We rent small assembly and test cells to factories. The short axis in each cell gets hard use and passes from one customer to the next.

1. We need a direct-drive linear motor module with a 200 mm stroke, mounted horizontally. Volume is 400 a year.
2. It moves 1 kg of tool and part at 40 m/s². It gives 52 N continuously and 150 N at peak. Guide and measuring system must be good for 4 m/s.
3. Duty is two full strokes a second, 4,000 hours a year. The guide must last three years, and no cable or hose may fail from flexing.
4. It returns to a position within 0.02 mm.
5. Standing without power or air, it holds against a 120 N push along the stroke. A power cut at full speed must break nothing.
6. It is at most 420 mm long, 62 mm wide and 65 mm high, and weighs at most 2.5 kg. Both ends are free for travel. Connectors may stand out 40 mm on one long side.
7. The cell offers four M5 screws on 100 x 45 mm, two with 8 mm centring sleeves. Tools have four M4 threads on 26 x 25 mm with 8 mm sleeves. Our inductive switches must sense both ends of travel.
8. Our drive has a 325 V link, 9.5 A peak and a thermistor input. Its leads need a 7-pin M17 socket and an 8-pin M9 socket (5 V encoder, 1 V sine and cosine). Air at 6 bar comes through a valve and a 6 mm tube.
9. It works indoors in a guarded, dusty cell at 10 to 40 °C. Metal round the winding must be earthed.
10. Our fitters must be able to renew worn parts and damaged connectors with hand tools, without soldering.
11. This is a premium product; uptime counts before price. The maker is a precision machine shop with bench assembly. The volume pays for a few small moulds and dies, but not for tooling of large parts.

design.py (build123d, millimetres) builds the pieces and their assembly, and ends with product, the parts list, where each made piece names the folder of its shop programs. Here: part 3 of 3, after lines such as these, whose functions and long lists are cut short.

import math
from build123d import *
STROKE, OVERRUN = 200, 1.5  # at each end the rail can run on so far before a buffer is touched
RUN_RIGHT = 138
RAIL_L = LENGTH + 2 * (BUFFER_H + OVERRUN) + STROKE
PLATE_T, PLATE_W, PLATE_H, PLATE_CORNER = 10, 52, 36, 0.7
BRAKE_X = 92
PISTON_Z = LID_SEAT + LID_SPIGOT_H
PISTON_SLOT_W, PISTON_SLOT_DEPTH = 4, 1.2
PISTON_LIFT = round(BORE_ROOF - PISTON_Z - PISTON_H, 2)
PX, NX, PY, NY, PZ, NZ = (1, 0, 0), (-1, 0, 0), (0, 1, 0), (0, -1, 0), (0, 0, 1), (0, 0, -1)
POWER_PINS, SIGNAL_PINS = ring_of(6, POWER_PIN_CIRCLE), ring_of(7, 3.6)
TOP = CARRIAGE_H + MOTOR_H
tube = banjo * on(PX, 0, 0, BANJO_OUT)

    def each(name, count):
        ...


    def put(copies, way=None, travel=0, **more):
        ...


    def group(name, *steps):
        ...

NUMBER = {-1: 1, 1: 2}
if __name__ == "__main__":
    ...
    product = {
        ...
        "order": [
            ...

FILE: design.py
            group("motor", put("Motor housing-1"), put("Earth tag-1", NZ, 15), put("Earth lock washer-1", NZ, 15), put("Earth screw-1", NZ, 20),
                  # the six leads are led out through the wall, and a bung stops that hole while the housing is potted under vacuum
                  put("@primary", NZ, 25), put(each("Core pin", 2), PY, 45), put("Potting-1", in_place="poured"),
                  put("@signal board", NZ, 15), put(each("Board screw", 2), NZ, 15),
                  put(["Power flange-1", "Power liner-1"], NY, 10), put(each("Socket screw", 4), NY, 15),
                  # outside, the leads get their crimp pins, which click into the keyed insert; a damaged socket comes off them again, with no solder
                  # the elbow comes captive on its flange: it is swivelled aside for the key, and back once the screws are tight
                  put(["Power socket-1", "Power insert-1", "Power seal-1", *each("Power pin", len(POWER_PINS))], NY, 10),
                  put(["Signal socket-1", "Signal insert-1", *each("Signal pin", len(SIGNAL_PINS))], NY, 12),
                  put("Lead plug-1", path=[[-5, 0, 0], [0, 0, -15]]), put("Lead plug-2", path=[[5, 0, 0], [0, 0, -15]])),
            # lowered against the magnets' pull on a jig, by the threads in its top; its lead, with the free plug, drops down the carriage's hole
            put("@motor", PZ, 30),
            put(each("Motor screw", 4), PZ, 35),
            put("Lead plug-3", path=[[0, 4, 0], [0, 0, -12]]),
            put("Lead cover-1", NZ, 10),
            put(each("Lead cover screw", 2), NZ, 12),
            # the end plates
            *[step for out, name in ((-1, "Left"), (1, "Right")) for step in (
                group(f"{name.lower()} end", put(f"{name} end plate-1"), put(f"Key pin-{NUMBER[out]}", (-out, 0, 0), 10), put(f"Switch vane-{NUMBER[out]}", PY, 10),
                      put([f"Vane screw-{2 * NUMBER[out] - k}" for k in (1, 0)], PY, 15)),
                put(f"@{name.lower()} end", (out, 0, 0), 15),
                put([f"Rail screw-{2 * NUMBER[out] - k}" for k in (1, 0)], (out, 0, 0), 20))],
        ],
        "show": [
            {"move": {"brake": PISTON_LIFT}, "seconds": 0.4},
            {"move": {"stroke": RUN_RIGHT}, "seconds": 1.2},
            {"move": {"stroke": RUN_RIGHT - STROKE}, "seconds": 1.2},
            {"move": {"stroke": RUN_RIGHT - 20}, "seconds": 0.8},
            {"move": {"stroke": RUN_RIGHT - STROKE + 20}, "seconds": 0.8},
            {"move": {"stroke": 0}, "seconds": 1},
            {"move": {"brake": 0}, "seconds": 0.4},
        ],
        "stands": False,  # it is bolted down, behind the machine's guard: the end plates close on the block
        "mounted": ["Carriage-1"],
        "spec": {
            "size": [RAIL_L + 2 * PLATE_T, None, TOP],
            "grams": 2100,
            "loads": [{"on": "Right end plate-1", "newtons": 150, "way": NX}, {"on": "Right end plate-1", "newtons": 10, "way": NZ}, {"in": "Cylinder cover-1", "bar": 6}],
            "flows": [{"of": "air", "bar": 6, "in": [round(v, 1) for v in (tube * Pos(0, 0, 12)).position], "out": [BRAKE_X, 0, PISTON_Z + PISTON_SLOT_DEPTH / 2]}],  # it ends under the piston
        },
    }
